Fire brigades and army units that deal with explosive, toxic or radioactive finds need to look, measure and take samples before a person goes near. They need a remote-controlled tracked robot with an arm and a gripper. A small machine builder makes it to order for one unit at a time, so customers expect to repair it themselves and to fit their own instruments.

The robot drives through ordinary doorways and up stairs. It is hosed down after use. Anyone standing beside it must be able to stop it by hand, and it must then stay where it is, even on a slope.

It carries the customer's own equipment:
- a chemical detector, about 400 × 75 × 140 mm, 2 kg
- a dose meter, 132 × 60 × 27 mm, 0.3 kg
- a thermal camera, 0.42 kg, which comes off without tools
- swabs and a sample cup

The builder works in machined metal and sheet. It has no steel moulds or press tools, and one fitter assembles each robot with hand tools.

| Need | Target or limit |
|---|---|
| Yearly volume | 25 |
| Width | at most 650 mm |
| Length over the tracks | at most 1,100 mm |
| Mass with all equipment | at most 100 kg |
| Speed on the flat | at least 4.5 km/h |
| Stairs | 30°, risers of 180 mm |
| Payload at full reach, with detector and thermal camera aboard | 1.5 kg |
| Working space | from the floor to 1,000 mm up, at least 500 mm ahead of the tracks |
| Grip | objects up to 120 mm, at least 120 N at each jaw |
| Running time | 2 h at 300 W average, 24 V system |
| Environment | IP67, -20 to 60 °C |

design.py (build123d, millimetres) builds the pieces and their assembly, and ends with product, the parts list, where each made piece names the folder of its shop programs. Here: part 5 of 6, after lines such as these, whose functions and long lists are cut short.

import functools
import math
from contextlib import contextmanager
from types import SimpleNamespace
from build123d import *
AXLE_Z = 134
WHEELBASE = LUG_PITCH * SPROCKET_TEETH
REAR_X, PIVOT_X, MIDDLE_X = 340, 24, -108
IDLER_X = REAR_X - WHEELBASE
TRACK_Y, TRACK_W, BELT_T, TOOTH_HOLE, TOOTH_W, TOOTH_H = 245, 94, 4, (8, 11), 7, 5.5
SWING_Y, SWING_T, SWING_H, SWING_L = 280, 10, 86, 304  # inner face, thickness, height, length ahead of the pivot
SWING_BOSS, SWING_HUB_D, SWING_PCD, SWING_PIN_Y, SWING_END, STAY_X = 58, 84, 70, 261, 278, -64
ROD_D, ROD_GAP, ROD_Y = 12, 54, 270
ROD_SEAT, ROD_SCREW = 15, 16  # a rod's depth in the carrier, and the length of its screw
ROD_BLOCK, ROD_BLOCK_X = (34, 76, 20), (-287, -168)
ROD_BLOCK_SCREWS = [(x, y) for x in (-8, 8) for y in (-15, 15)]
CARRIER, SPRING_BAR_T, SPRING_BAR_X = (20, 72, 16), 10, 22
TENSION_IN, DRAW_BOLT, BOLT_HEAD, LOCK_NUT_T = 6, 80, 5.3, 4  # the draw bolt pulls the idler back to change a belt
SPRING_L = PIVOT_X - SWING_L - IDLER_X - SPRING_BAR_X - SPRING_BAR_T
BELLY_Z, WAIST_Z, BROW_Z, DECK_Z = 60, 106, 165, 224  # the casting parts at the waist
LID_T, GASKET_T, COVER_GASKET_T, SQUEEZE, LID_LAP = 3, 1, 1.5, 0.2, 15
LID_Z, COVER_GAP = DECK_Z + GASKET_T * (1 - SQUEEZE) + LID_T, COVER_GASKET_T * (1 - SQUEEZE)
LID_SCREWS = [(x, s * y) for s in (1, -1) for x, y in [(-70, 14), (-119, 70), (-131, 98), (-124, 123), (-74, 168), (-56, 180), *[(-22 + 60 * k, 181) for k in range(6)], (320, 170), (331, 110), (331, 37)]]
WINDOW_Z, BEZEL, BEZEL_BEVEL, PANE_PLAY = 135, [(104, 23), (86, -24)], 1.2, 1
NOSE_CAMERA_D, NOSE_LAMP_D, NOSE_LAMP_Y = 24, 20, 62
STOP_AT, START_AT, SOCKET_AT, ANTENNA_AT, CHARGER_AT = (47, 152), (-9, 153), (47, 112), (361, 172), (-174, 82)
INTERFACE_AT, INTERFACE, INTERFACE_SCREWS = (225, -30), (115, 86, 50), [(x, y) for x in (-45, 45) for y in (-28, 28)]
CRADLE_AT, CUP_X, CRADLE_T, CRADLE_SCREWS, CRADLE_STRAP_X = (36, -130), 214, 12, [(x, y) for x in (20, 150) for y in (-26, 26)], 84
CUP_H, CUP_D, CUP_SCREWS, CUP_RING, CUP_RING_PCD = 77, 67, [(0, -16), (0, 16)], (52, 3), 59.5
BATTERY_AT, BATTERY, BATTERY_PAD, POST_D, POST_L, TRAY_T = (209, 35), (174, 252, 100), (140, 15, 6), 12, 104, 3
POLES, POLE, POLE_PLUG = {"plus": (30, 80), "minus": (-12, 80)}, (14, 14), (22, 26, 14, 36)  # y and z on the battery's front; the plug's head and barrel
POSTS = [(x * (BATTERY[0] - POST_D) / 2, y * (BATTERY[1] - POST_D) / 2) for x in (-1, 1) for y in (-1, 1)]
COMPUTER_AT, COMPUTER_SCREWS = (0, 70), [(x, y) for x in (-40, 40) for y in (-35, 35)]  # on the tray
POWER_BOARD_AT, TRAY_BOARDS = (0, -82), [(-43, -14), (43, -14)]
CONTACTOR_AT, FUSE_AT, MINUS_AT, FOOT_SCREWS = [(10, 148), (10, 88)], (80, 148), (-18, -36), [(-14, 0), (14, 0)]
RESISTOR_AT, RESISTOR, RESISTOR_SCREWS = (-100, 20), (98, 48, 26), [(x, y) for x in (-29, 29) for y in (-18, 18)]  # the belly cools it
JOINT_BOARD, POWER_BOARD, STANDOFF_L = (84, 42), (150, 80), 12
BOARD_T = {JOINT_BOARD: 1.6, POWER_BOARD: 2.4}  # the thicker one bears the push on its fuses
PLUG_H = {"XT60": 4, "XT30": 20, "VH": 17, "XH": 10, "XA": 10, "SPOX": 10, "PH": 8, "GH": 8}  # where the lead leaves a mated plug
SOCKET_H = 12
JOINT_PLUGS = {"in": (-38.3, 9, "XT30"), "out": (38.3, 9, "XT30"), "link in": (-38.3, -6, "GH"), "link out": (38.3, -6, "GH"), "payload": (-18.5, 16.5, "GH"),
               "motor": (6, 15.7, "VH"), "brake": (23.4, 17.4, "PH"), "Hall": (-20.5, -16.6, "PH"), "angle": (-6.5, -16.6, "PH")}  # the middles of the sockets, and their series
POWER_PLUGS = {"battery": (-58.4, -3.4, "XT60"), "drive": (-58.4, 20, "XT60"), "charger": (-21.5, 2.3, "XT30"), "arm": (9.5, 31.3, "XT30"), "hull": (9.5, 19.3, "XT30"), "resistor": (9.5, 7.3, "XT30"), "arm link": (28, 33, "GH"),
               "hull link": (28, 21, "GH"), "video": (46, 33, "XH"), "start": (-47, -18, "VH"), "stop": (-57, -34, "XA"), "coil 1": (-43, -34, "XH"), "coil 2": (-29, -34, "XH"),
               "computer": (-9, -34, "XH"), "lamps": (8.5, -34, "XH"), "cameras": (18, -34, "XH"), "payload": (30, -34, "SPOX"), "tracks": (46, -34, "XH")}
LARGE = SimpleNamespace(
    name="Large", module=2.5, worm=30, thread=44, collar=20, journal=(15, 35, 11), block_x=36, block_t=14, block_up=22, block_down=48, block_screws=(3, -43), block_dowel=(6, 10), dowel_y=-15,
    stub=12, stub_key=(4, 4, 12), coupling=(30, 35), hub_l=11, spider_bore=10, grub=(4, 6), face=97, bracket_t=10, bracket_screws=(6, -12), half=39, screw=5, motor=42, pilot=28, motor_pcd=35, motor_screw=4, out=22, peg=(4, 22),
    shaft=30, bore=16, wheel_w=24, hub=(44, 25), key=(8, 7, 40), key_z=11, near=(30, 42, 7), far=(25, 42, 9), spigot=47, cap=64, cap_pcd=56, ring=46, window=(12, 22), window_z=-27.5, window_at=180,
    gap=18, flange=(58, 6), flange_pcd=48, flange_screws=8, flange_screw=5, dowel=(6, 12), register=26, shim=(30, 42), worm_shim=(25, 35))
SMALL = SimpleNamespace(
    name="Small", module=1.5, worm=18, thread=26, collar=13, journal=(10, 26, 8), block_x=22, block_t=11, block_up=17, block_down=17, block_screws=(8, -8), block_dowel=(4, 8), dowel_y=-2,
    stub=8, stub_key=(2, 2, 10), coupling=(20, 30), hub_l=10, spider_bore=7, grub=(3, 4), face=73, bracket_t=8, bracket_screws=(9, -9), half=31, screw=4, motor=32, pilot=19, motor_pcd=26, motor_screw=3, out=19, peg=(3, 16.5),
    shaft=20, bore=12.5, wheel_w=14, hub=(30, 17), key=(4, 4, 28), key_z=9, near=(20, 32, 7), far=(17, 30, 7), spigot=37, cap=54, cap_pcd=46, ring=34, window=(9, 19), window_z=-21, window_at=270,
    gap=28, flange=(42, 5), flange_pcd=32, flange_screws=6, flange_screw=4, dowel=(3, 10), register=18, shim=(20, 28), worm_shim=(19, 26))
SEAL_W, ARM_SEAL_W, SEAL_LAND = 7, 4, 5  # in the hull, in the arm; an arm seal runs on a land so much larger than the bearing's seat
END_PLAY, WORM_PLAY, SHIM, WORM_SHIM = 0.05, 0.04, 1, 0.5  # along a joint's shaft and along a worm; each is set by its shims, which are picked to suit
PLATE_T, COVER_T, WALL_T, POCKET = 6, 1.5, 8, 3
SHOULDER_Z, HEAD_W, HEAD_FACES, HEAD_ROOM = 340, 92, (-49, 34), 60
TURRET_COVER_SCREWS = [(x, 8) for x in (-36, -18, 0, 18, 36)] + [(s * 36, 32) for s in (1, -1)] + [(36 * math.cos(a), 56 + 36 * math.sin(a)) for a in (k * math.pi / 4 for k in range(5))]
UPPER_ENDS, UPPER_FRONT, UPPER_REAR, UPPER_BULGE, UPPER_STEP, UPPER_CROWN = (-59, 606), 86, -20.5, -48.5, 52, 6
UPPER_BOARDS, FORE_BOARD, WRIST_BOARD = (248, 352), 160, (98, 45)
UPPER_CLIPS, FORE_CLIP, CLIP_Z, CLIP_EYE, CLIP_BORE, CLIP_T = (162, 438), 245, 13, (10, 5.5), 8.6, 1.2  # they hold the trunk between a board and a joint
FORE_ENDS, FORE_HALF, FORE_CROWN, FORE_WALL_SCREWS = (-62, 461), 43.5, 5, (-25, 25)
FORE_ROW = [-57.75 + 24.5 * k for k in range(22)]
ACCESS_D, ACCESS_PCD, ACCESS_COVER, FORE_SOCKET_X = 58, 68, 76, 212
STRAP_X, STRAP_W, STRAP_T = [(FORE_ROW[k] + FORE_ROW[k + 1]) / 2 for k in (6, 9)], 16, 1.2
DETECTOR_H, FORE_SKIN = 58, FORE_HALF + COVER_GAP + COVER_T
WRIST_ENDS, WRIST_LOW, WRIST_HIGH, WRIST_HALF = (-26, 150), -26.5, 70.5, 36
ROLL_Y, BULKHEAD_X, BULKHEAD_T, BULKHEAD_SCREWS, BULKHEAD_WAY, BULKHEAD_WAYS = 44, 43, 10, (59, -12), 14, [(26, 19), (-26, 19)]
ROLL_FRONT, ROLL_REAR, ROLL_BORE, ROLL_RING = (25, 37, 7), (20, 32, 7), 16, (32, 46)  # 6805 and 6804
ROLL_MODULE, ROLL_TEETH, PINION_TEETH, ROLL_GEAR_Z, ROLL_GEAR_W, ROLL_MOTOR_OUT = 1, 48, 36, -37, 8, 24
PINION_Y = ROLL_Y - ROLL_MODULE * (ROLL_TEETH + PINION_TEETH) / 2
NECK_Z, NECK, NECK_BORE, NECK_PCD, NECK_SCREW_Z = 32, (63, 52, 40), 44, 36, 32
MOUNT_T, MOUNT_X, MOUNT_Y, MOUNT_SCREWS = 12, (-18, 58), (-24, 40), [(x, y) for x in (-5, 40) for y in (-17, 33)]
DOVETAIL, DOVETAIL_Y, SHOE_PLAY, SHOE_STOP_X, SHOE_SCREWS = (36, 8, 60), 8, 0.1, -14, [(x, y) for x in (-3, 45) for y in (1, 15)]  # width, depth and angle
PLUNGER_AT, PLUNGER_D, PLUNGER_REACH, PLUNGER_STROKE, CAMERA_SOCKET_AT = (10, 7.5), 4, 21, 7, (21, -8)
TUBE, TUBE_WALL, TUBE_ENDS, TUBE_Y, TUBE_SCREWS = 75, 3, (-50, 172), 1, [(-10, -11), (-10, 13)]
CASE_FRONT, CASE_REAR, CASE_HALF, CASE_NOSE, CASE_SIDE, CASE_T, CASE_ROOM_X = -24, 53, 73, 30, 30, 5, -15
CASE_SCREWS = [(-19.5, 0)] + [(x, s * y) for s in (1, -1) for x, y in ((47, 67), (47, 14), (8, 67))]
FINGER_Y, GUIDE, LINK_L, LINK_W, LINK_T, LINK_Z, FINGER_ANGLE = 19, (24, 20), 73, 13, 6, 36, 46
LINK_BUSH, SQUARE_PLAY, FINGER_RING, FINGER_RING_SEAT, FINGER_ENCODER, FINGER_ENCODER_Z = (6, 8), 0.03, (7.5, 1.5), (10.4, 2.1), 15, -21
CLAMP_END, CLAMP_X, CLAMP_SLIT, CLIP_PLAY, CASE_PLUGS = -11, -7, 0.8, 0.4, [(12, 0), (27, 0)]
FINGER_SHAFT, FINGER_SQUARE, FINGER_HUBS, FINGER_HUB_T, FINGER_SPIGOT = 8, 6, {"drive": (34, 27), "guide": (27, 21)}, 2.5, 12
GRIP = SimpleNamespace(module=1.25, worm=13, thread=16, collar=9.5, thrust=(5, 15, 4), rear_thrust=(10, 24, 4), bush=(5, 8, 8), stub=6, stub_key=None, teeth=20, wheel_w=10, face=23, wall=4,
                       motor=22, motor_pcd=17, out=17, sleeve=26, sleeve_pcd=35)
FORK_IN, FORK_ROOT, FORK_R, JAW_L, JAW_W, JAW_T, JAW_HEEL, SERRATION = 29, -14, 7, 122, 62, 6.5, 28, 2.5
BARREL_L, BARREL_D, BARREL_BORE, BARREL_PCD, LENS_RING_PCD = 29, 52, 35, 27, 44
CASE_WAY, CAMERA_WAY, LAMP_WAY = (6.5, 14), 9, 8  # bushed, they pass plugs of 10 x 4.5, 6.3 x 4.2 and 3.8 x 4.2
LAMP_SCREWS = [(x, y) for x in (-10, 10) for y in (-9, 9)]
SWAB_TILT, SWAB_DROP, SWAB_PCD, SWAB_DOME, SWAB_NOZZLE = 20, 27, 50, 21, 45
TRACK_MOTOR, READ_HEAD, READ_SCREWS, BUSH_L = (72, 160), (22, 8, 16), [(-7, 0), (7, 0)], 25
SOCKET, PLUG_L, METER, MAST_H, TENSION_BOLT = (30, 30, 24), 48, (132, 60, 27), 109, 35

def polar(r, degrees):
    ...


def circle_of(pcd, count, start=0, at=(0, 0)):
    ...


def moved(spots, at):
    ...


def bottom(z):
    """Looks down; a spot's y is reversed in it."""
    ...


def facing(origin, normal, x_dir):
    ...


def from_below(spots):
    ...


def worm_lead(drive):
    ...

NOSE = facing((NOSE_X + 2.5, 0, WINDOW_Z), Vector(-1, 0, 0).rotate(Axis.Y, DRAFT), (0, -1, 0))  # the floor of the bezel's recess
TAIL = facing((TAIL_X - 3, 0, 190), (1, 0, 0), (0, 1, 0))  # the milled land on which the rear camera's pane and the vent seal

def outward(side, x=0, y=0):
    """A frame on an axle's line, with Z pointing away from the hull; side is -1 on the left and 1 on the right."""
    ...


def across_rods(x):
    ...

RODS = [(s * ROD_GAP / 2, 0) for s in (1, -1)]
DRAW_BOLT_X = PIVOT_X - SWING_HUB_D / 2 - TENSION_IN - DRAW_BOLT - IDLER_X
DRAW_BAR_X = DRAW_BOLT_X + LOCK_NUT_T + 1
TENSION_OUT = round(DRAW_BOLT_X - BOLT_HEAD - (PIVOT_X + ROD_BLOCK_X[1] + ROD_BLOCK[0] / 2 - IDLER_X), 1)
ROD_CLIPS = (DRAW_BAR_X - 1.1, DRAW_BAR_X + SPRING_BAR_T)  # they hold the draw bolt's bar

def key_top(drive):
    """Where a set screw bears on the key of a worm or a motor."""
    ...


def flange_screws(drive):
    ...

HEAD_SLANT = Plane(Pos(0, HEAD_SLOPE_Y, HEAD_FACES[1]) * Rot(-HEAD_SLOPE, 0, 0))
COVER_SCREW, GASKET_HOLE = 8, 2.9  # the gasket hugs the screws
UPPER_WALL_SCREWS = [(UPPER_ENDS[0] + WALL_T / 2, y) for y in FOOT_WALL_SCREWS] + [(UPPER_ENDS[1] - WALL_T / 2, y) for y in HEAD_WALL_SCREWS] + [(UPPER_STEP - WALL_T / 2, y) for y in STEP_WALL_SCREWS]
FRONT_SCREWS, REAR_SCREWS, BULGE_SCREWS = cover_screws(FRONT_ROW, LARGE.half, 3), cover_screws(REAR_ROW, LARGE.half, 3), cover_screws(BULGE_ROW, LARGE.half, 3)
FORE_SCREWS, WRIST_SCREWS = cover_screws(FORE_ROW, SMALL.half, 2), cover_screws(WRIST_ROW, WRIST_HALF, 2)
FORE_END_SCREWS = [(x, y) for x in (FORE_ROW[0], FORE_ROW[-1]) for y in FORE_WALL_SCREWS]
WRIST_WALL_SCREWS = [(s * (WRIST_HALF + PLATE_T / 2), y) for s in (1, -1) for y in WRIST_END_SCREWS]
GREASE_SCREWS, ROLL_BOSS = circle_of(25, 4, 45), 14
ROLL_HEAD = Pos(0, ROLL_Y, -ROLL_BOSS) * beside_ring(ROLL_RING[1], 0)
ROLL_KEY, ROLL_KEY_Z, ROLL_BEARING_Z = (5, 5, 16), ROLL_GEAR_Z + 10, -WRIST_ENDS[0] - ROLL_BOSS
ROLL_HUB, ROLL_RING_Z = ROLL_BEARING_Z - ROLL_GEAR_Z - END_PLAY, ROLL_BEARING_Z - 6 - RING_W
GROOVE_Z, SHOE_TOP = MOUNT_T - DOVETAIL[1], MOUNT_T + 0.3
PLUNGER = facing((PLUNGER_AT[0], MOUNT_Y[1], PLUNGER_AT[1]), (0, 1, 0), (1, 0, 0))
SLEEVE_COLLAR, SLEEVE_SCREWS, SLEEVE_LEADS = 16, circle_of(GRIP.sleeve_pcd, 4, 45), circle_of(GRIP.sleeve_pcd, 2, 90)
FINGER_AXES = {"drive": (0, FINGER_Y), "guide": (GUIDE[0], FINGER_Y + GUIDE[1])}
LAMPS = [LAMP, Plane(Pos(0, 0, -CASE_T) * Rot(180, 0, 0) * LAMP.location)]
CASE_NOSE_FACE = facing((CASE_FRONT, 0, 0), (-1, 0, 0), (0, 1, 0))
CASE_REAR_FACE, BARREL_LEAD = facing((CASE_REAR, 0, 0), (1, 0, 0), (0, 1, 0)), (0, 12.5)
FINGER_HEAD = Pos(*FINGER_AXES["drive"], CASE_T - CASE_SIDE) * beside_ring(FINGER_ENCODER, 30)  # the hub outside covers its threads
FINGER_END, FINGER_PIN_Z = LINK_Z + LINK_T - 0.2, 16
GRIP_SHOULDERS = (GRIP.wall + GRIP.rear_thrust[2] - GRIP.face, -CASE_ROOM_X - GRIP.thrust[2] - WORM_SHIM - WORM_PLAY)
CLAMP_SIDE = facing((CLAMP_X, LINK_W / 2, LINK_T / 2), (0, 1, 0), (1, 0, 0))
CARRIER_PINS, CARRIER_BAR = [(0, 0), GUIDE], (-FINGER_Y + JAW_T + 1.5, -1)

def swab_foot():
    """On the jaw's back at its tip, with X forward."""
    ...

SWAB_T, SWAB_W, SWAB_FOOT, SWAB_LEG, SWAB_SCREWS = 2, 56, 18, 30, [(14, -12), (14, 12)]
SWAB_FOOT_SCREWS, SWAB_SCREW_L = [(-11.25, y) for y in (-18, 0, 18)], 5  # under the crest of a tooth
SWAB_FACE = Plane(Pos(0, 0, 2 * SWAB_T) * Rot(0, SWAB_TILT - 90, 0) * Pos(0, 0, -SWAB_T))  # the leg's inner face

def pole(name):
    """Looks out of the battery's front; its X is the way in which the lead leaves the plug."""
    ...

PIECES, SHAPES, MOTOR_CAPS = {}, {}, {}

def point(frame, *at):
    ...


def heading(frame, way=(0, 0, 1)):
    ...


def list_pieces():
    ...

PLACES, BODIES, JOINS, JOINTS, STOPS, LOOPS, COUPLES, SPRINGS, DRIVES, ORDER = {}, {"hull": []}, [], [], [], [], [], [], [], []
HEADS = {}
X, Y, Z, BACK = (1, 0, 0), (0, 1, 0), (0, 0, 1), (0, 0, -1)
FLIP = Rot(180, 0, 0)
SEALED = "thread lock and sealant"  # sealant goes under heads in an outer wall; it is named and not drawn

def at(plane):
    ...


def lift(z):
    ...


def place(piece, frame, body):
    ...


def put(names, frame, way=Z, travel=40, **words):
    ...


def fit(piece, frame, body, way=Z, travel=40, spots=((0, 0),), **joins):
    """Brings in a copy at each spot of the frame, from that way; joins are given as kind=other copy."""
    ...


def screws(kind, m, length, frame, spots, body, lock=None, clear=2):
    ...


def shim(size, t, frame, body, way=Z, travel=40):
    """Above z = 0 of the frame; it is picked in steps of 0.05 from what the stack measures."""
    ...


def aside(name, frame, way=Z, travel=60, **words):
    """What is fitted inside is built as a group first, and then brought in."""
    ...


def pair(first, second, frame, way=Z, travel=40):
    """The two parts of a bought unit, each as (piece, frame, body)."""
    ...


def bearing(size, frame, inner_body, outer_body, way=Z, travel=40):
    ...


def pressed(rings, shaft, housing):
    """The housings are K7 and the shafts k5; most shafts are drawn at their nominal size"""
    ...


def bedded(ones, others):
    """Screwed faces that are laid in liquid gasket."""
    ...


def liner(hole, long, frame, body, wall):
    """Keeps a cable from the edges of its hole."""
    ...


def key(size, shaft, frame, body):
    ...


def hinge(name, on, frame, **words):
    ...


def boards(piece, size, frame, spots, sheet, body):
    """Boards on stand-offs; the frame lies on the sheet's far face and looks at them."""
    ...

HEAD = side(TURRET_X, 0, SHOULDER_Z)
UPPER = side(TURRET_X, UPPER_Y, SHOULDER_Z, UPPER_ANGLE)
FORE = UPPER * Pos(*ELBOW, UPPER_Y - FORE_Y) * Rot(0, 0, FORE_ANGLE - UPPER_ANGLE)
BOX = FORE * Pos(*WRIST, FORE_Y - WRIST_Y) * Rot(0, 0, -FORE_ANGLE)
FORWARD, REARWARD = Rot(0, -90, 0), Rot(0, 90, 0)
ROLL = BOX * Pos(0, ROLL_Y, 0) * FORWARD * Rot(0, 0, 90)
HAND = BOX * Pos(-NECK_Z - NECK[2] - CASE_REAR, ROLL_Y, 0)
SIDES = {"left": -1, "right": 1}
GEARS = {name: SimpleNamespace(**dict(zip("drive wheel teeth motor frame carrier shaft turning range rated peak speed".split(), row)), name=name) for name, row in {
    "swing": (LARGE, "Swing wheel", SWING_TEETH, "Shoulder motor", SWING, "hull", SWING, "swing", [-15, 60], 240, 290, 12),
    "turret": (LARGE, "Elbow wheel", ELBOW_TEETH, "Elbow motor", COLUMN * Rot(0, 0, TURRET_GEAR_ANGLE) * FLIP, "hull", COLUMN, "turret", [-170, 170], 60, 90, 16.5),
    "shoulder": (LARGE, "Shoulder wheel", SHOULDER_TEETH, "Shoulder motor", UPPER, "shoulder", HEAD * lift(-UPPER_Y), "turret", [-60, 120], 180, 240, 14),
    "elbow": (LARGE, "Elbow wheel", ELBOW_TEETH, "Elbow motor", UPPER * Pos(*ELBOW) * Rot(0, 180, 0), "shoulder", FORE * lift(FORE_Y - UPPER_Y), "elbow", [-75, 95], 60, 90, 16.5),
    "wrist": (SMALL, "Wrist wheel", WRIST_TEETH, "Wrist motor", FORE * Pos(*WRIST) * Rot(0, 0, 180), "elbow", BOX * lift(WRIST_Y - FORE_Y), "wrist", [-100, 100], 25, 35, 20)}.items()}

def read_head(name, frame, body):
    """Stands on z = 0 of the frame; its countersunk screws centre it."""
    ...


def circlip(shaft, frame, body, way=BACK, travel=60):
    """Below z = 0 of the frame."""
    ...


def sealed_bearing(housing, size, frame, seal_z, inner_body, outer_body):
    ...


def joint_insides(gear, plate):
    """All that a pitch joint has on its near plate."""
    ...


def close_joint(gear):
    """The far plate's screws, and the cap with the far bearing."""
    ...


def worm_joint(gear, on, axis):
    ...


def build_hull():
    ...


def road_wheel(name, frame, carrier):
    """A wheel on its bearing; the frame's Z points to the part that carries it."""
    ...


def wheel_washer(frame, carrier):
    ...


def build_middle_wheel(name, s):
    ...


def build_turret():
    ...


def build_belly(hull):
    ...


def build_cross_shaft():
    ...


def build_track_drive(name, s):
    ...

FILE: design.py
def build_swing_arm(name, s, shaft):
    plate, wheel, body = outward(s, PIVOT_X, SWING_Y), outward(s, IDLER_X, TRACK_Y), f"{name} tensioner"
    carrier = outward(s, IDLER_X, ROD_Y)
    rods = carrier * at(across_rods(0))
    with aside(f"{name} swing arm", plate, Z, 70):
        fit("Swing plate", plate, "swing")
        blocks = []
        for x in ROD_BLOCK_X:
            frame = plate * Pos(x, 0, ROD_Y - SWING_Y)
            with aside(f"{name} rod block {len(blocks) + 1}", frame, BACK):
                blocks.append(fit("Rod block", frame, "swing"))
                fit("Rod bush", frame * at(across_rods(-BUSH_L / 2)), "swing", spots=RODS, press=blocks[-1])
        screws("Countersunk", 5, 20, plate * lift(SWING_T), [spot for x in ROD_BLOCK_X for spot in moved(ROD_BLOCK_SCREWS, (x, 0))], "swing")
        with aside(body, rods, BACK, 210):
            fit("Idler carrier", carrier, body)
            fit("Tension rod", rods, body, spots=RODS)
            screws("Countersunk", 5, ROD_SCREW, rods * FLIP * lift(CARRIER[0] / 2), RODS, body)
            with aside(f"{name} spring bar", rods, Z, 300):
                fit("Spring bar", rods * lift(SPRING_BAR_X), body)
                fit("Lock nut", rods * lift(SPRING_BAR_X + SPRING_BAR_T), body)
                fit("Tension bolt", rods * lift(CARRIER[0] / 2 + TENSION_BOLT), body)  # sets the preload; it stands locked at one setting
            for spot in RODS:
                foot = rods * Pos(*spot, SPRING_BAR_X + SPRING_BAR_T)
                SPRINGS.append({"copy": fit("Track spring", foot, body, Z, 290), "from": [body, point(foot)], "to": ["swing", point(foot, 0, 0, SPRING_L)]})
        with aside(f"{name} draw bar", rods, Z, 25):
            fit("Spring bar", rods * lift(DRAW_BAR_X), body)
            fit("Lock nut", rods * lift(DRAW_BAR_X) * FLIP, body)
            bolt = fit("Draw bolt", rods * lift(DRAW_BOLT_X) * FLIP, body, Z, 20)  # it stands locked at its running setting
        for z in ROD_CLIPS:
            fit("Rod clip", rods * lift(z) * Rot(0, 0, 90), body, (-1, 0, 0), 20, [(0, x) for x, y in RODS])
        hub = fit("Swing hub", plate, "swing", BACK)
        screws("Countersunk", 5, 20, plate * lift(SWING_T), circle_of(SWING_PCD, 8), "swing")
        if name == "right":
            fit("Hub guard", plate * lift(SWING_T), "swing")
        screws("Button", 5, 8, plate * lift(SWING_T + 3 * (name == "right")), [(STAY_X, 0)], "swing")
        with aside(f"{name} idler", wheel, BACK):
            idler, idler_hub, rings = road_wheel(f"{name} idler", wheel, body)
            pressed(rings, fit("Idler pin", wheel, body), idler_hub)
            wheel_washer(wheel, body)
        screws("Countersunk", 6, 16, carrier * lift(CARRIER[2] / 2), [(0, 0)], body)
    pin = fit("Swing pin", outward(s, PIVOT_X, SWING_PIN_Y) * at(across_rods(-20)), "swing", Z, 45, press=hub)
    JOINS.append([pin, shaft, "press"])
    JOINTS.append({"name": body, "type": "slide", "on": "swing", "moves": body, "at": point(carrier), "axis": [-1, 0, 0], "range": [-TENSION_IN, TENSION_OUT]})
    STOPS.extend({"joint": body, "at": end, "between": [bolt, other]} for end, other in ((-TENSION_IN, hub), (TENSION_OUT, blocks[1])))
    return idler


def build_belt(name, s):
    """To fit it, the tension bolt is backed off, and the draw bolt is run out against the rear block until the idler has come back by 28: that gives 56 of slack, and the lugs need 53 to pass over a wheel.
    This stands as "wound". The belt rises with the swing arm, but is drawn level and counted with the hull"""
    frame = outward(s, REAR_X - WHEELBASE / 2, TRACK_Y)
    track = place("Track", frame, "hull")
    put([track], frame, in_place="wound")
    return track


def panel_part(piece, frame, m, sheet_t, body):
    fit(piece, frame, body)
    fit(f"Panel nut M{m}", frame * FLIP * lift(sheet_t), body)


def payload_socket(frame, sheet_t, body):
    panel_part("Payload socket", frame, 16, sheet_t, body)
    fit("Payload plug", frame * Pos(SOCKET[0] / 2, 0, SOCKET[2] / 2) * REARWARD, body, Z, 12)


def strap(piece, frame, body, *loads):
    name = place(piece, frame, body)
    put([name], frame, in_place="tied")
    JOINS.extend([name, load, "tie"] for load in loads)


def build_electrics():
    frame = Pos(*BATTERY_AT, BELLY_Z + POST_L)
    battery = fit("Battery", Pos(*BATTERY_AT, BELLY_Z), "hull", Z, 170)
    with aside("board tray", frame):
        tray = fit("Board tray", frame, "hull")
        boards("Power board", POWER_BOARD, frame, [POWER_BOARD_AT], tray, "hull")
        boards("Joint board", JOINT_BOARD, frame, TRAY_BOARDS, tray, "hull")
        fit("Computer", frame * Pos(*COMPUTER_AT, TRAY_T), "hull")
        fit("Battery pad", frame * FLIP, "hull", spots=[(0, s * (BATTERY[1] / 2 - BATTERY_PAD[1] / 2 - 1)) for s in (1, -1)], glue=tray)
        screws("Countersunk", 3, 8, frame * FLIP, [(x, -y) for x, y in moved(COMPUTER_SCREWS, COMPUTER_AT)], "hull")
    screws("Button", 5, 12, frame * lift(TRAY_T), POSTS, "hull")
    for name in POLES:
        fit("Battery plug", Pos(*BATTERY_AT, BELLY_Z) * at(pole(name)), "hull", Z, POLE[1] + 2, press=battery)


def build_lid():
    deck, cradle_frame = lift(LID_Z), Pos(*CRADLE_AT, LID_Z)
    path = [[0, 0, 30], [8, 0, 0], [0, 0, 140]]
    put([place("Lid gasket", lift(DECK_Z), "hull")], deck, path=path)
    with aside("lid", deck, path=path):
        lid = fit("Lid", lift(LID_Z - LID_T), "hull")
        panel_part("Stop button", deck * Pos(*STOP_AT), 22, LID_T, "hull")
        panel_part("Start button", deck * Pos(*START_AT), 22, LID_T, "hull")
        payload_socket(deck * Pos(*SOCKET_AT), LID_T, "hull")
        box = fit("Interface box", deck * Pos(*INTERFACE_AT), "hull")
        with aside("cradle", deck):
            cradle = fit("Cradle", cradle_frame, "hull")
            fit("Insert M4", cradle_frame * FLIP, "hull", spots=CRADLE_SCREWS, press=cradle)
            meter = fit("Dose meter", cradle_frame * Pos(4 + METER[0] / 2, 0, CRADLE_T), "hull", X, 170)
            strap("Meter strap", cradle_frame * at(facing((CRADLE_STRAP_X, 0, 0), (-1, 0, 0), Z)), "hull", cradle, meter)
            fit("Sample cup", cradle_frame * Pos(CUP_X, 0, CRADLE_T), "hull")
            screws("Cap", 4, 16, cradle_frame * lift(5) * FLIP, moved(CUP_SCREWS, (CUP_X, 0)), "hull")
            rim = cradle_frame * Pos(CUP_X, 0, CRADLE_T + CUP_H)
            fit("Cup ring", rim, "hull")
            screws("Countersunk", 2, 8, rim * lift(CUP_RING[1]), circle_of(CUP_RING_PCD, 4), "hull")
        bedded([box, cradle], [lid])
        screws("Button", 4, 10, at(bottom(LID_Z - LID_T)), [(x, -y) for x, y in moved(INTERFACE_SCREWS, INTERFACE_AT) + moved(CRADLE_SCREWS, CRADLE_AT)], "hull", "sealant")
    screws("Button", 3, 8, deck, LID_SCREWS, "hull")
    fit("Antenna mast", Pos(*ANTENNA_AT, DECK_Z), "hull")
    fit("Antenna", Pos(*ANTENNA_AT, DECK_Z + MAST_H), "hull")


# ---------------------------------------------------------------- arm
def both_faces(link, half, spots):
    """The outer faces of a link's near and far plate, each with the spots as it sees them."""
    return (link * lift(half + PLATE_T), spots), (link * FLIP * lift(half + PLATE_T), [(x, -y) for x, y in spots])


def edge_of(link, y):
    return link * at(facing((0, y, 0), (0, math.copysign(1, y), 0), X))


def on_gasket(piece, frame, body):
    """Lays a gasket on that face, and gives the frame of what squeezes it."""
    fit(f"{piece} gasket", frame, body)
    return frame * lift(COVER_GAP)


def cover(piece, face, spots, body, board_x=(), clip_x=(), socket_x=None, clear=2):
    frame = on_gasket(piece.split()[0], face, body)
    if board_x or socket_x:
        with aside(piece.lower(), frame):
            sheet = fit(piece, frame, body)
            if board_x:
                inward, clips = frame * lift(COVER_T) * FLIP, [(x, CLIP_Z) for x in clip_x]
                boards("Joint board", JOINT_BOARD, inward, [(x, 0) for x in board_x], sheet, body)
                fit("Stand-off", inward, body, BACK, 15, clips, press=sheet)
                fit("Cable clip", inward * lift(STANDOFF_L), body, Z, 15, clips)
                screws("Button", 3, 6, inward * lift(STANDOFF_L + CLIP_T), clips, body)
            if socket_x:
                payload_socket(frame * Pos(socket_x, 0, COVER_T) * Rot(0, 0, 180), COVER_T, body)
    else:
        sheet = fit(piece, frame, body)
    screws("Button", 3, COVER_SCREW, frame * lift(COVER_T), spots, body, clear=clear)
    return sheet


def build_upper_arm():
    body, gears = "shoulder", (GEARS["shoulder"], GEARS["elbow"])
    near, far = both_faces(UPPER, LARGE.half, UPPER_WALL_SCREWS)
    with aside("upper arm", UPPER, BACK):
        plate = fit("Left upper arm plate", UPPER * lift(LARGE.half), body)
        for gear in gears:
            joint_insides(gear, plate)
        walls = [fit(piece, UPPER * Pos(x, 0, 0) * REARWARD, body, way, 80)
                 for piece, x, way in (("Foot wall", UPPER_ENDS[0] + WALL_T / 2, X), ("Step wall", UPPER_STEP - WALL_T / 2, Z), ("Head wall", UPPER_ENDS[1] - WALL_T / 2, X))]
        screws("Countersunk", 3, 12, *near, body)
        other = fit("Right upper arm plate", UPPER * lift(-LARGE.half), body, BACK)
        screws("Countersunk", 3, 12, *far, body)
        bedded(walls, [plate, other])
        bedded([close_joint(gear) for gear in gears], [other])
        cover("Rear cover", edge_of(UPPER, UPPER_REAR), REAR_SCREWS, body, UPPER_BOARDS, UPPER_CLIPS)
        cover("Shoulder cover", edge_of(UPPER, UPPER_BULGE), BULGE_SCREWS, body)
    bedded([gears[0].spindle], ["Turret head-1"])
    screws("Cap", 5, 16, HEAD * lift(HEAD_FACES[0] + 10), flange_screws(LARGE), "turret")
    frame = on_gasket("Turret", HEAD * at(HEAD_SLANT), "turret")
    fit("Turret cover", frame, "turret")
    screws("Countersunk", 3, COVER_SCREW, frame * lift(2), TURRET_COVER_SCREWS, "turret", SEALED)
    worm_joint(gears[0], "turret", gears[0].shaft)
    worm_joint(gears[1], "shoulder", gears[1].shaft)


def build_forearm():
    body, gear = "elbow", GEARS["wrist"]
    near, far = both_faces(FORE, SMALL.half, FORE_END_SCREWS)
    with aside("forearm", FORE):
        plate = fit("Left forearm plate", FORE * lift(SMALL.half), body)
        joint_insides(gear, plate)
        walls = [fit("Forearm end", FORE * Pos(x, 0, 0) * turn, body) for x, turn in ((FORE_ROW[0], FORWARD), (FORE_ROW[-1], REARWARD))]
        screws("Countersunk", 3, 12, *near, body)
        other = fit("Right forearm plate", FORE * lift(-SMALL.half), body, BACK)
        screws("Countersunk", 3, 12, *far, body)
        bedded(walls, [plate, other])
        bedded([close_joint(gear), GEARS["elbow"].spindle], [other])
        roof = cover("Forearm top cover", edge_of(FORE, -FORE_HALF), FORE_SCREWS, body, [FORE_BOARD], [FORE_CLIP])
    screws("Cap", 5, 12, FORE * lift(-SMALL.half), flange_screws(LARGE), body)
    frame = on_gasket("Elbow", near[0], body)
    fit("Elbow cover", frame, body)
    screws("Button", 3, COVER_SCREW, frame * lift(2), circle_of(ACCESS_PCD, 6), body)
    cover("Front cover", edge_of(UPPER, UPPER_FRONT), FRONT_SCREWS, "shoulder")  # it stays off until the leads through shoulder and elbow are plugged in
    worm_joint(gear, "elbow", gear.shaft)
    return roof


def build_camera(mount, stop):
    """The thermal camera comes off without tools: pull the ring, and slide it back."""
    tube, plunger = mount * lift(SHOE_TOP), mount * at(PLUNGER)
    with aside("thermal camera", mount, X, 80):
        fit("Camera tube", tube, "camera")
        fit("Thermal camera", tube, "camera", (-1, 0, 0), 125)
        screws("Button", 4, 10, tube * lift(TUBE), TUBE_SCREWS, "camera")
        shoe = fit("Camera shoe", mount, "camera", BACK)
        screws("Countersunk", 4, 20, mount * lift(GROOVE_Z) * FLIP, from_below(SHOE_SCREWS), "camera")
    case, pin = pair(("Ring pin body", plunger, "wrist"), ("Ring pin", plunger, "ring pin"), plunger)
    JOINTS.append({"name": "ring pin", "type": "slide", "on": "wrist", "moves": "ring pin", "at": point(plunger), "axis": heading(plunger), "range": [0, PLUNGER_STROKE], "holds_by": [pin, case]})
    JOINTS.append({"name": "camera", "type": "slide", "on": "wrist", "moves": "camera", "at": point(mount, 0, DOVETAIL_Y, GROOVE_Z), "axis": heading(mount, X), "range": [0, MOUNT_X[1] - SHOE_STOP_X],
                   "after": {"ring pin": PLUNGER_STROKE}, "comes_out": True, "holds_by": [pin, shoe]})
    STOPS.extend([*({"joint": "ring pin", "at": end, "between": [pin, case]} for end in (0, PLUNGER_STROKE)), {"joint": "camera", "at": 0, "between": [shoe, stop]}])


def build_wrist():
    body, shaft_body = "wrist", "wrist roll"
    front, rear, bulkhead = BOX * Pos(WRIST_ENDS[0], 0, 0) * FORWARD, BOX * Pos(WRIST_ENDS[1], 0, 0) * REARWARD, BOX * Pos(BULKHEAD_X, 0, 0) * FORWARD
    motor, outside = bulkhead * Pos(0, PINION_Y, -BULKHEAD_T), BOX * lift(WRIST_HALF + PLATE_T)
    pinion = BOX * Pos(0, PINION_Y, 0) * FORWARD * Rot(0, 0, 90 + 180 / PINION_TEETH)
    near, far = both_faces(BOX, WRIST_HALF, [(BULKHEAD_X + BULKHEAD_T / 2, y) for y in BULKHEAD_SCREWS])
    with aside("wrist", BOX):
        wall = face = fit("Wrist front wall", front, body)
        rings = sealed_bearing(wall, ROLL_FRONT, ROLL * lift(ROLL_BEARING_Z), ROLL_BOSS - ARM_SEAL_W, shaft_body, body)
        read_head(shaft_body, front * ROLL_HEAD * FLIP, body)
        shaft = fit("Roll shaft", ROLL, shaft_body, Z, 90)
        pressed(rings, shaft, wall)
        key(ROLL_KEY, ROLL_FRONT[0], ROLL * lift(ROLL_KEY_Z), shaft_body)
        with aside("roll gear", ROLL, BACK, 70):
            gear = fit("Roll gear", ROLL * lift(ROLL_GEAR_Z), shaft_body)
            fit("Roll encoder ring", ROLL * lift(ROLL_RING_Z), shaft_body, glue=gear)
        shim((ROLL_FRONT[0], 35), SHIM, ROLL * lift(ROLL_GEAR_Z - SHIM), shaft_body, BACK)
        circlip(ROLL_FRONT[0], ROLL * lift(ROLL_GEAR_Z - SHIM), shaft_body)
        with aside("roll drive", ROLL, BACK):
            wall = fit("Wrist bulkhead", bulkhead, body)
            for spot in BULKHEAD_WAYS:
                liner(BULKHEAD_WAY, BULKHEAD_T, bulkhead * Pos(*spot, -BULKHEAD_T), body, wall)
            pressed(bearing(ROLL_REAR, ROLL * lift(-BULKHEAD_X - ROLL_REAR[2]), shaft_body, body), shaft, wall)
            by = pair(("Roll motor", motor, body), ("Roll motor shaft", pinion * lift(-BULKHEAD_X - BULKHEAD_T), "roll pinion"), motor, BACK)
            screws("Cap", 3, 12, motor * lift(BULKHEAD_T - 3.5), circle_of(SMALL.motor_pcd, 4, 45), body)
            small = fit("Roll pinion", pinion * lift(ROLL_GEAR_Z), "roll pinion")
            screws("Set", 3, 3, pinion * at(facing((key_top(SMALL) + 3, 0, ROLL_GEAR_Z - 2.75), X, Z)), [(0, 0)], "roll pinion")
        with aside("right wrist side", BOX, BACK):
            other = fit("Right wrist plate", BOX * lift(-WRIST_HALF), body)
            boards("Joint board", JOINT_BOARD, BOX * lift(-WRIST_HALF - PLATE_T), [WRIST_BOARD], other, body)
        screws("Countersunk", 4, 12, *far, body)
        with aside("wrist rear", rear):
            walls = [face, fit("Wrist rear wall", rear, body)]
            payload_socket(rear * Pos(*CAMERA_SOCKET_AT) * Rot(0, 0, -90), PLATE_T, body)
        screws("Button", 3, 12, front, WRIST_WALL_SCREWS[3:], body)
        screws("Button", 3, 12, rear, WRIST_WALL_SCREWS[:3], body)
        bedded([fit("Grease cover", front * Pos(0, PINION_Y), body)], [face])
        screws("Button", 2.5, 6, front * Pos(0, PINION_Y, 2), GREASE_SCREWS, body)
    screws("Cap", 4, 10, BOX * lift(-WRIST_HALF), flange_screws(SMALL), body)
    with aside("wrist side", BOX):
        plate = fit("Left wrist plate", BOX * lift(WRIST_HALF), body)
        boards("Joint board", JOINT_BOARD, outside * FLIP, from_below([WRIST_BOARD]), plate, body)
        with aside("camera mount", outside):
            mount = fit("Camera mount", outside, body)
            stop = fit("Small block dowel", outside * Pos(SHOE_STOP_X, DOVETAIL_Y), body, press=mount)
        screws("Countersunk", 4, 16, outside * lift(MOUNT_T), MOUNT_SCREWS, body)
    bedded(walls, [plate, other])
    bedded([GEARS[body].spindle], [other])
    screws("Countersunk", 4, 12, near[0], near[1][:1], body)
    screws("Button", 3, 12, front, WRIST_WALL_SCREWS[:3], body)
    screws("Button", 3, 12, rear, WRIST_WALL_SCREWS[3:], body)
    cover("Forearm bottom cover", edge_of(FORE, FORE_HALF), FORE_SCREWS, "elbow", socket_x=FORE_SOCKET_X)
    build_camera(outside, stop)
    bedded([fit("Gripper neck", ROLL * lift(NECK_Z), shaft_body)], [shaft])
    screws("Cap", 3, 10, ROLL * lift(NECK_Z + 5), circle_of(NECK_PCD, 6), shaft_body)
    hinge(shaft_body, body, ROLL, range=[-180, 180])
    hinge("roll pinion", body, pinion)
    COUPLES.append({"follows": "roll pinion", "drive": shaft_body, "ratio": -ROLL_TEETH / PINION_TEETH, "between": [small, gear]})
    DRIVES.append({"joint": shaft_body, "by": by, "rated": 10, "peak": 15, "speed": 40, "brake": True})


def close_wrist():
    """Its covers stay off until the gripper's leads are through the roll shaft and plugged in."""
    for y in (WRIST_HIGH, WRIST_LOW):
        cover("Wrist cover", edge_of(BOX, y), WRIST_SCREWS, "wrist", clear=90)


FINGERS = {"upper": HAND, "lower": HAND * FLIP}


def finger_frame(finger, kind):
    return FINGERS[finger] * Pos(*FINGER_AXES[kind]) * Rot(0, 0, 180 - FINGER_ANGLE)


def finger_body(finger, kind):
    return "gripper" if (finger, kind) == ("upper", "drive") else f"{finger} {kind} link"


def finger_hubs(face, wall):
    for kind, (x, y) in FINGER_AXES.items():
        bedded([fit(f"{kind.capitalize()} hub", face * Pos(x, s * y), "wrist roll") for s in (1, -1)], [wall])
    screws("Button", 2.5, 6, face * lift(FINGER_HUB_T), [spot for kind, (x, y) in FINGER_AXES.items() for s in (1, -1) for spot in circle_of(FINGER_HUBS[kind][1], 6, 30, (x, s * y))], "wrist roll")


def finger_links(finger, face):
    """The two links of a finger on one side; face is 1 on the finger's own +Z."""
    for kind in FINGER_AXES:
        frame, body = finger_frame(finger, kind) * (Pos() if face > 0 else FLIP) * lift(LINK_Z), finger_body(finger, kind)
        fit("Finger O-ring", frame * lift(-0.2 - FINGER_RING_SEAT[1] / 2), "wrist roll")
        link = fit(f"{kind.capitalize()} link", frame, body)
        fit("Link bush", frame * Pos(LINK_L, 0), body, Z, 12, press=link)
        if kind == "drive":
            screws("Cap", 3, 12, frame * at(CLAMP_SIDE), [(0, 0)], body)
            JOINS.append([link, next(name for name in BODIES[body] if name.startswith("Finger shaft")), "clamp"])
        else:
            fit("Washer M3", frame * lift(LINK_T), body)
            screws("Button", 3, 6, frame * lift(LINK_T + 0.5), [(0, 0)], body)


def build_finger(finger):
    body, frame = f"{finger} jaw", finger_frame(finger, "drive") * Pos(LINK_L, 0) * Rot(0, 0, FINGER_ANGLE - 180)
    pins = ((frame, CARRIER_PINS), (frame * FLIP, [(x, -y) for x, y in CARRIER_PINS]))
    finger_links(finger, 1)
    with aside(body, frame, BACK, 10):
        carrier = fit("Jaw carrier", frame, body)
        for face, spots in pins:
            fit("Finger pin", face, body, BACK, 18, spots, press=carrier)
        fit("Jaw" if finger == "upper" else "Accessory jaw", frame, body, (-1, 0, 0))
        screws("Cap", 5, 20, frame * Pos(-JAW_HEEL - 13, sum(CARRIER_BAR) / 2) * FORWARD, [(0, 0)], body)
    finger_links(finger, -1)
    for face, spots in pins:
        fit("Finger clip", face * lift(LINK_Z + LINK_T + CLIP_PLAY), body, (-1, 0, 0), 10, spots)
    hinge(finger_body(finger, "guide"), "wrist roll", finger_frame(finger, "guide"))
    hinge(body, finger_body(finger, "drive"), frame)
    LOOPS.append({"between": [finger_body(finger, "guide"), body], "at": point(frame, *GUIDE), "axis": heading(frame)})
    return frame

def build_gripper():
    body, ahead, wheels = "wrist roll", HAND * FORWARD * Rot(0, 0, 90), {}
    rotor, nose = ahead * Rot(0, 0, GRIP.teeth * (-FINGER_ANGLE - 90) + 90), HAND * at(CASE_NOSE_FACE)
    with aside("gripper", ahead):
        case = fit("Gripper case", HAND, body)
        finger_hubs(HAND * FLIP * lift(CASE_SIDE), case)
        screws("Button", 3, 5, HAND * FLIP * lift(CASE_SIDE), CASE_PLUGS, body)
        read_head("gripper", HAND * FINGER_HEAD, body)
        for finger in FINGERS:
            frame, link = finger_frame(finger, "drive") * (FLIP if finger == "lower" else Pos()), finger_body(finger, "drive")
            with aside(f"{finger} finger shaft", HAND, Z, 80):
                shaft = fit("Finger shaft", frame, link)
                wheels[finger] = fit("Finger wheel", frame, link, Z, 50)
                JOINS.append([fit("Finger wheel pin", frame * at(across_rods(-7)) * Pos(0, FINGER_PIN_Z), link, Z, 16, press=wheels[finger]), shaft, "press"])
                if finger == "upper":
                    fit("Finger encoder ring", frame * lift(FINGER_ENCODER_Z), link, BACK, glue=shaft)
            fit("Finger shaft", finger_frame(finger, "guide"), finger_body(finger, "guide"), Z if finger == "upper" else BACK, 80)
        fit("Worm bush", ahead * lift(-CASE_ROOM_X), body, press=case)
        thrust, back = ahead * lift(-CASE_ROOM_X - GRIP.thrust[2]), ahead * lift(GRIP_SHOULDERS[0]) * FLIP
        pair(("Thrust washer", thrust, "gripper worm"), ("Thrust bearing", thrust * lift(1), body), HAND)
        shim((GRIP.thrust[0], 10), WORM_SHIM, thrust * lift(-WORM_SHIM), "gripper worm", (0, -1, 0))
        with aside("gripper drive", ahead, BACK, 70, lead=round(worm_lead(GRIP), 4), at=point(ahead)):
            fit("Motor sleeve", ahead * lift(-CASE_REAR), body)
            by = pair(("Gripper motor", ahead * lift(-GRIP.face), body), ("Gripper motor shaft", rotor * lift(-GRIP.face), "gripper worm"), ahead, BACK, 60)
            screws("Countersunk", 2, 8, ahead * lift(GRIP.wall - GRIP.face), circle_of(GRIP.motor_pcd, 4, 45), body)
            pair(("Rear thrust washer", back, "gripper worm"), ("Rear thrust bearing", back * lift(1), body), ahead)
            worm_copy = fit("Gripper worm", rotor, "gripper worm")
        screws("Cap", 3, 20, ahead * lift(-CASE_REAR - SLEEVE_COLLAR) * FLIP, SLEEVE_SCREWS, body)
        fit("Gripper cable bush", HAND * at(CASE_REAR_FACE.offset(-12)), body, Z, 30, SLEEVE_LEADS, press=case)
        barrel = fit("Camera barrel", nose, body)
        screws("Cap", 3, 8, nose * lift(3), circle_of(BARREL_PCD, 4, 45), body)
        liner(CAMERA_WAY, 12, nose * Pos(*BARREL_LEAD, CASE_FRONT - CASE_ROOM_X), body, case)
        fit("Gripper camera", nose, body, glue=barrel)
        fit("Camera glass", nose * lift(BARREL_L - 3), body, glue=barrel)
        fit("Lens ring", nose * lift(BARREL_L), body)
        screws("Button", 2.5, 8, nose * lift(BARREL_L + 3), circle_of(LENS_RING_PCD, 6, 30), body)
        for plane in LAMPS:
            liner(LAMP_WAY, 8, HAND * at(plane.offset(-8)), body, case)
            bedded([fit("Finger lamp", HAND * at(plane), body, Z, 10)], [case])
            screws("Button", 2.5, 6, HAND * at(plane.offset(3)), LAMP_SCREWS, body)
        lid = fit("Gripper cover", HAND * lift(CASE_SIDE - CASE_T), body)  # once all leads lie in the case
        screws("Button", 3, 10, HAND * lift(CASE_SIDE), CASE_SCREWS, body)
        finger_hubs(HAND * lift(CASE_SIDE), lid)
        bedded([lid, barrel, "Gripper neck-1"], [case])
        jaws = {finger: build_finger(finger) for finger in FINGERS}
    for s in (1, -1):
        screws("Countersunk", 5, 16, ROLL * at(facing((s * NECK[0] / 2, 0, NECK_Z + NECK_SCREW_Z), (s, 0, 0), Z)), [(0, 0)], body, SEALED)
    hinge("gripper", body, finger_frame("upper", "drive"), range=[-28, FINGER_ANGLE - 0.1])
    hinge("lower drive link", body, finger_frame("lower", "drive"))
    hinge("gripper worm", body, ahead)
    COUPLES.append({"follows": "gripper worm", "drive": "gripper", "ratio": GRIP.teeth, "between": [worm_copy, wheels["upper"]]})
    COUPLES.append({"follows": "lower drive link", "drive": "gripper worm", "ratio": 1 / GRIP.teeth, "between": [wheels["lower"], worm_copy]})
    DRIVES.append({"joint": "gripper", "by": by, "rated": 22, "peak": 26, "speed": 10})  # 150 N at each jaw, closing at 25 mm/s
    return jaws["lower"]


def build_payloads(roof, jaw_frame):
    detector = fit("Detector", edge_of(FORE, -FORE_SKIN), "elbow")
    for x in STRAP_X:
        strap("Detector strap", FORE * at(facing((x, 0, 0), X, (0, -1, 0))), "elbow", roof, detector)
    foot, body = jaw_frame * at(swab_foot()), "lower jaw"
    frame = foot * at(SWAB_FACE) * Pos(SWAB_DROP, 0, -SWAB_T) * FLIP
    with aside("swab holder", foot):
        holder = fit("Swab holder", frame, body)
        fit("Magnet", frame * lift(10), body, spots=circle_of(SWAB_PCD, 12, 15), glue=holder)
        fit("Insert M3", frame * FLIP, body, spots=moved(SWAB_SCREWS, (-SWAB_DROP, 0)), press=holder)
        fit("Swab bracket", foot, body, heading(foot.inverse() * frame, BACK))
        screws("Button", 3, 8, foot * at(SWAB_FACE), SWAB_SCREWS, body, "thread lock")
        grommet = fit("Swab grommet", frame * lift(SWAB_NOZZLE - 10), body, press=holder)
        fit("Swab", frame * lift(SWAB_NOZZLE - 15), body, press=grommet)
    screws("Button", 3, SWAB_SCREW_L, foot * lift(SWAB_T), SWAB_FOOT_SCREWS, body, "thread lock")


def build():
    list_pieces()
    hull = build_hull()
    build_turret()
    build_belly(hull)
    shaft = build_cross_shaft()
    for name, s in SIDES.items():
        middle, sprocket, idler = build_middle_wheel(name, s), build_track_drive(name, s), build_swing_arm(name, s, shaft)
        track = build_belt(name, s)
        COUPLES.extend({"follows": f"{name} {joint}", "drive": f"{name} track", "between": [wheel, sprocket], "belt": track} for joint, wheel in (("idler", idler), ("middle wheel", middle)))
    build_electrics()
    build_lid()
    build_upper_arm()
    roof = build_forearm()
    build_wrist()
    jaw_frame = build_gripper()
    close_wrist()
    build_payloads(roof, jaw_frame)


def copies(piece):
    shape = SHAPES[piece]()
    return [frame * shape for frame in PLACES[piece]]


# ================================================================ cables
CABLES, BEND, LANE = [], 3.15, 2.3  # bends have this many diameters' radius; the trunk's two leads lie so far from a shaft's axis
GREY, RED = "#b4b2a6 plastic", "red rubber"
JOINT_BOARDS = {"swing": "hull", "turret": "hull", "shoulder": "shoulder", "elbow": "shoulder", "wrist": "elbow", "wrist roll": "wrist", "gripper": "wrist"}  # in the order of their fitting, with what carries them
SUPPLY, SIGNAL = 1, -1  # the trunk's lanes


def via(body, frame, *corners):
    return [(body, Vector(point(frame, *corner))) for corner in corners]


in_hull, in_upper_arm, in_forearm = functools.partial(via, "hull", Pos()), functools.partial(via, "shoulder", UPPER), functools.partial(via, "elbow", FORE)
in_wrist, in_hand = functools.partial(via, "wrist", BOX), functools.partial(via, "wrist roll", HAND)


def lead(d, *ways, finish="black rubber"):
    """A cable from corner to corner, with its bends."""
    corners = [corner for way in ways for corner in way]
    ahead = [(b - a).normalized() for (_, a), (_, b) in zip(corners, corners[1:])]
    through = [(*corners[0], ahead[0])]
    for (body, corner), come, go in zip(corners[1:], ahead, ahead[1:]):
        half = math.radians(come.get_angle(go)) / 2
        if half > 0.01:
            reach, crest = BEND * d * math.tan(half), corner + (go - come).normalized() * BEND * d * (1 / math.cos(half) - 1)
            through += [(body, corner - come * reach, come), *[(body, crest, (come + go).normalized())] * (half > 0.45), (body, corner + go * reach, go)]
        else:
            through.append((body, corner, go))
    through.append((*corners[-1], ahead[-1]))
    CABLES.append({"d": d, "finish": finish, "through": [[body, [round(v, 2) for v in at], [round(v, 3) for v in way]] for body, at, way in through]})


def plug(body, face, x, y, series, high):
    return via(body, face, (x, y, min(PLUG_H[series], SOCKET_H)), (x, y, PLUG_H[series] + high))


def socket(joint, name, high):
    """Up from a plug on a joint's board."""
    return plug(JOINT_BOARDS[joint], PLACES["Joint board"][list(JOINT_BOARDS).index(joint)] * lift(BOARD_T[JOINT_BOARD]), *JOINT_PLUGS[name], high)


def into(joint, name, high):
    return socket(joint, name, high)[::-1]


def power(name, high):
    return plug("hull", PLACES["Power board"][0] * lift(BOARD_T[POWER_BOARD]), *POWER_PLUGS[name], high)


def inlet(name, pole, reach):
    """Into a pole of the plug at the power board's edge."""
    x, y, series = POWER_PLUGS[name]
    return via("hull", PLACES["Power board"][0] * Pos(-POWER_BOARD[0] / 2, y + 3.6 * pole, BOARD_T[POWER_BOARD] + PLUG_H[series]), (-reach, 0, 0), (0, 0, 0))


def motor_of(joint):
    piece, k = next(drive["by"][0] for drive in DRIVES if drive["joint"] == joint).rsplit("-", 1)
    return piece, PLACES[piece][int(k) - 1]


def motor_lead(joint, kind, angle, reach):
    """Out of the side of the motor's rear cap, at that angle about its axis."""
    piece, frame = motor_of(joint)
    d, length = MOTOR_CAPS[piece]
    return via(JOINT_BOARDS[joint], frame * Rot(0, 0, angle) * Pos(d / 2, 0, {"motor": 13, "Hall": 8, "brake": 3}[kind] - length), (0, 0, 0), (reach, 0, 0))


def rear_lead(joint, x, y, reach):
    """Out of the end of the motor's rear cap, so far from its axis."""
    piece, frame = motor_of(joint)
    return via(JOINT_BOARDS[joint], frame * Pos(x, y, -MOTOR_CAPS[piece][1]), (0, 0, 0), (0, 0, -reach))


def sensor_lead(joint, end, reach):
    """Out of one end of the read head."""
    frame, body = HEADS[joint]
    return via(body, frame * Pos(end * READ_HEAD[0] / 2, 0, READ_HEAD[2] / 2), (0, 0, 0), (end * reach, 0, 0))


def service_loop(joint, lane, wrap):
    """From the flange down the hollow shaft, out of its window, and by that angle round it in a loose coil, which takes up the joint's range."""
    gear = GEARS[joint]
    drive, frame = gear.drive, gear.shaft * Rot(0, 0, gear.drive.window_at)
    x, z = lane * LANE, drive.window_z - 3 + lane * LANE
    hand = 1 if wrap > 0 else -1
    coil = [(28, 22 * hand, z) if angle == 45 else (*polar(32 + angle / 200, angle * hand), z) for angle in range(45, abs(wrap) + 1, 45)]
    return via(gear.turning, frame, (x, 0, drive.half), (x, 0, z), (28, 0, z)) + via(gear.carrier, frame, *coil)


def through_clip(k, lane, before, after):
    """Outward along the arm through a cable clip, from so far before it to so far after it."""
    return via(("shoulder", "shoulder", "elbow")[k], PLACES["Cable clip"][k] * Pos(0, CLIP_EYE[0] - lane * (CLIP_BORE / 2 - 2.15), CLIP_EYE[1]), (-before, 0, 0), (after, 0, 0))


def battery_lead(name, reach):
    """Out of the barrel of a battery plug."""
    head, long, barrel, out = POLE_PLUG
    return via("hull", PLACES["Battery plug"][list(POLES).index(name)] * Pos(out, 0, long - barrel / 2 - 2), (0, 0, 0), (reach, 0, 0))


def through_roll_shaft(y, z):
    """From the wrist box forward to the neck, so far from the shaft's axis."""
    return in_wrist((BULKHEAD_X + BULKHEAD_T, ROLL_Y + y, z)) + via("wrist roll", HAND, (CASE_REAR + NECK[2] - 5, y, z))


def wire_battery():
    """The battery's two leads are made fast to fuse and minus post while their plugs are out, and are long enough to lay these aside."""
    fuse, (first, second), (post_x, post_y) = FUSE_AT, CONTACTOR_AT, MINUS_AT
    lead(8, battery_lead("plus", 47), in_hull((fuse[0] + 12, fuse[1], 112), (fuse[0] + 12, fuse[1], 84)), finish=RED)
    lead(8, battery_lead("minus", 26), in_hull((34, post_y - 3, 80), (post_x + 22, post_y - 3, 80)))
    for ends in (((fuse[0] - 23, fuse[1]), (first[0] + 22, fuse[1])), ((first[0], first[1] - 20), (first[0], second[1] + 20))):
        lead(8, in_hull(*[(*end, 74) for end in ends]), finish=RED)  # fuse and both contactors in series
    lead(6, in_hull((32, 100, 74), (55, 100, 74)), finish=RED)
    lead(6, in_hull((22, 68, 74), (22, 0, 74), (55, 0, 74)), finish=RED)
    lead(6, in_hull((post_x + 22, post_y + 7, 66), (55, post_y + 7, 66)))  # minus of the track drives
    lead(6, in_hull((post_x + 10, post_y + 12, 66), (post_x + 10, 50, 66), (55, 50, 66)))
    lead(5, in_hull((0, 68, 90), (0, 47, 90), (48, -3, 122)), inlet("drive", 1, 50), finish=RED)
    lead(5, in_hull((post_x + 14, post_y + 6, 90), (post_x + 14, post_y + 6, 156), (75, -33, 160)), inlet("drive", -1, 30))
    lead(5, in_hull((62, 148, 84), (62, 148, 125), (55, 20, 160)), inlet("battery", 1, 70), finish=RED)
    lead(5, in_hull((post_x + 14, post_y - 6, 90), (post_x + 14, post_y - 6, 160), (60, -50, 160)), inlet("battery", -1, 36))
    lead(5, in_hull((RESISTOR_AT[0] + RESISTOR[0] / 2, RESISTOR_AT[1], 74), (-25, RESISTOR_AT[1], 74), (-20, -15, 185), (100, -30, 216)), power("resistor", 17)[::-1])
    lead(4, in_hull((*CHARGER_AT, DECK_Z - 12), (*CHARGER_AT, 199), (-88, 93, 199), (57, 18, 205)), power("charger", 14)[::-1])


def wire_tracks():
    lead(8, in_hull((REAR_X, -38, AXLE_Z + 31), (REAR_X, -38, 195), (300, 47, 185), (88, 45, 180), (82, 8, 130), (82, 8, 90)))
    lead(8, in_hull((REAR_X, 38, AXLE_Z + 31), (REAR_X, 38, 194), (312, 155, 179), (105, 155, 186), (82, 95, 165), (82, 95, 90)))
    lead(4.5, in_hull((REAR_X, -24, AXLE_Z + 31), (REAR_X, -24, 182), (291, 43, 172), (105, 43, 170), (93, 42, 110), (97, 12, 105), (97, 10, 90)))
    lead(4.5, in_hull((REAR_X, 24, AXLE_Z + 31), (REAR_X, 24, 182), (285, 153, 172), (105, 153, 173), (86, 122, 160), (70, 112, 120), (70, 112, 90)))
    lead(4, power("tracks", 10), in_hull((223, -89, 207), (114, -59, 190), (70, -60, 138), (70, -60, 90)))
    lead(4, in_hull((66, 10, 90), (66, 10, 104), (66, 40, 104), (66, 40, 90)))


def wire_hull():
    (start_x, start_y), (stop_x, stop_y), front = START_AT, STOP_AT, BATTERY_AT[0] + COMPUTER_AT[0] - 50
    lead(4, power("start", 15), in_hull((87, -8, 200), (10, 115, 180), (start_x, start_y, 175), (start_x, start_y, LID_Z - 28)))
    lead(3, power("stop", 10), in_hull((117, -45, 199), (60, 113, 184), (stop_x, stop_y, 191), (stop_x, stop_y, LID_Z - 28)))
    lead(3, power("coil 1", 14), in_hull((90, -60, 205), (50, 120, 165), (46, 140, 100), (32, 140, 100)))
    lead(3, power("coil 2", 18), in_hull((90, -55, 210), (48, 60, 165), (46, 88, 100), (32, 88, 100)))
    lead(3, power("payload", 8), in_hull((137, -33, 222), (69, 77, 211), (*SOCKET_AT, 207), (*SOCKET_AT, LID_Z - 10)))
    lead(4, power("computer", 15), in_hull((281, -43, 221), (298, 50, 206), (268, 80, 185), (front + 100, 80, 185)))
    lead(3, power("video", 9), in_hull((270, 47, 205), (271, 95, 188), (front + 100, 95, 188)))
    lead(3, in_hull((front + 100, 135, 188), (290, 135, 188), (*ANTENNA_AT, 198), (*ANTENNA_AT, DECK_Z - 10)))
    lead(3, in_hull((TAIL.origin.X - 30, 0, TAIL.origin.Z), (354, 0, TAIL.origin.Z), (345, 80, 205), (285, 115, 188), (front + 100, 115, 188)))
    lead(3, power("cameras", 22), in_hull((158, -15, 223), (147, 80, 188), (front, 80, 188)))
    lead(3, in_hull((NOSE.origin.X + 30, 0, WINDOW_Z - 0.5), (-198, 0, WINDOW_Z - 0.5), (-195, 90, 150), (-110, 120, 195), (0, 90, 195), (130, 100, 188), (front, 100, 188)))
    lead(2.5, power("lamps", 32), in_hull((100, -45, 218), (-50, -70, 205), (-170, -85, 170), (-205, -NOSE_LAMP_Y, WINDOW_Z + 4), (NOSE.origin.X + 22, -NOSE_LAMP_Y, WINDOW_Z + 4)))
    lead(2.5, in_hull(*[(x, s * NOSE_LAMP_Y, WINDOW_Z - 4) for s, x in ((-1, NOSE.origin.X + 22), (-1, -207))], (-200, -30, 108), (-200, 30, 108), *[(x, NOSE_LAMP_Y, WINDOW_Z - 4) for x in (-207, NOSE.origin.X + 22)]))

    lead(4, power("hull", 26), into("turret", "in", 19))
    lead(4, power("hull link", 14), into("turret", "link in", 14))
    lead(4, socket("turret", "out", 16), in_hull((210, 50, 215)), into("swing", "in", 16))
    lead(4, socket("turret", "link out", 12), in_hull((203, 7, 218)), into("swing", "link in", 10))
    lead(4, rear_lead("swing", 8, 0, 15), in_hull((283, -70, 208), (235, -29, 215)), into("swing", "motor", 7))  # its leads run clear of the battery's way
    lead(2.5, rear_lead("swing", 0, 0, 22), in_hull((288, -66, 200), (235, -60, 200), (175, -13, 203)), into("swing", "Hall", 17))
    lead(2, rear_lead("swing", -8, 0, 28), in_hull((294, -55, 199), (239, -36, 199)), into("swing", "brake", 7))
    lead(2, sensor_lead("swing", 1, 20), in_hull((65, -60, 170), (115, -5, 198)), into("swing", "angle", 12))
    lead(4, motor_lead("turret", "motor", 0, 13), in_hull((61, 114, 202), (180, 68, 207)), into("turret", "motor", 13))
    lead(2.5, motor_lead("turret", "Hall", 0, 15), in_hull((20, 130, 192), (160, 65, 205)), into("turret", "Hall", 18))
    lead(2, motor_lead("turret", "brake", 0, 10), in_hull((20, 135, 185), (200, 80, 203)), into("turret", "brake", 16))
    lead(2, sensor_lead("turret", -1, 7), in_hull((-132, -33, 194), (-41, -41, 201), (121, -12, 212)), into("turret", "angle", 15))
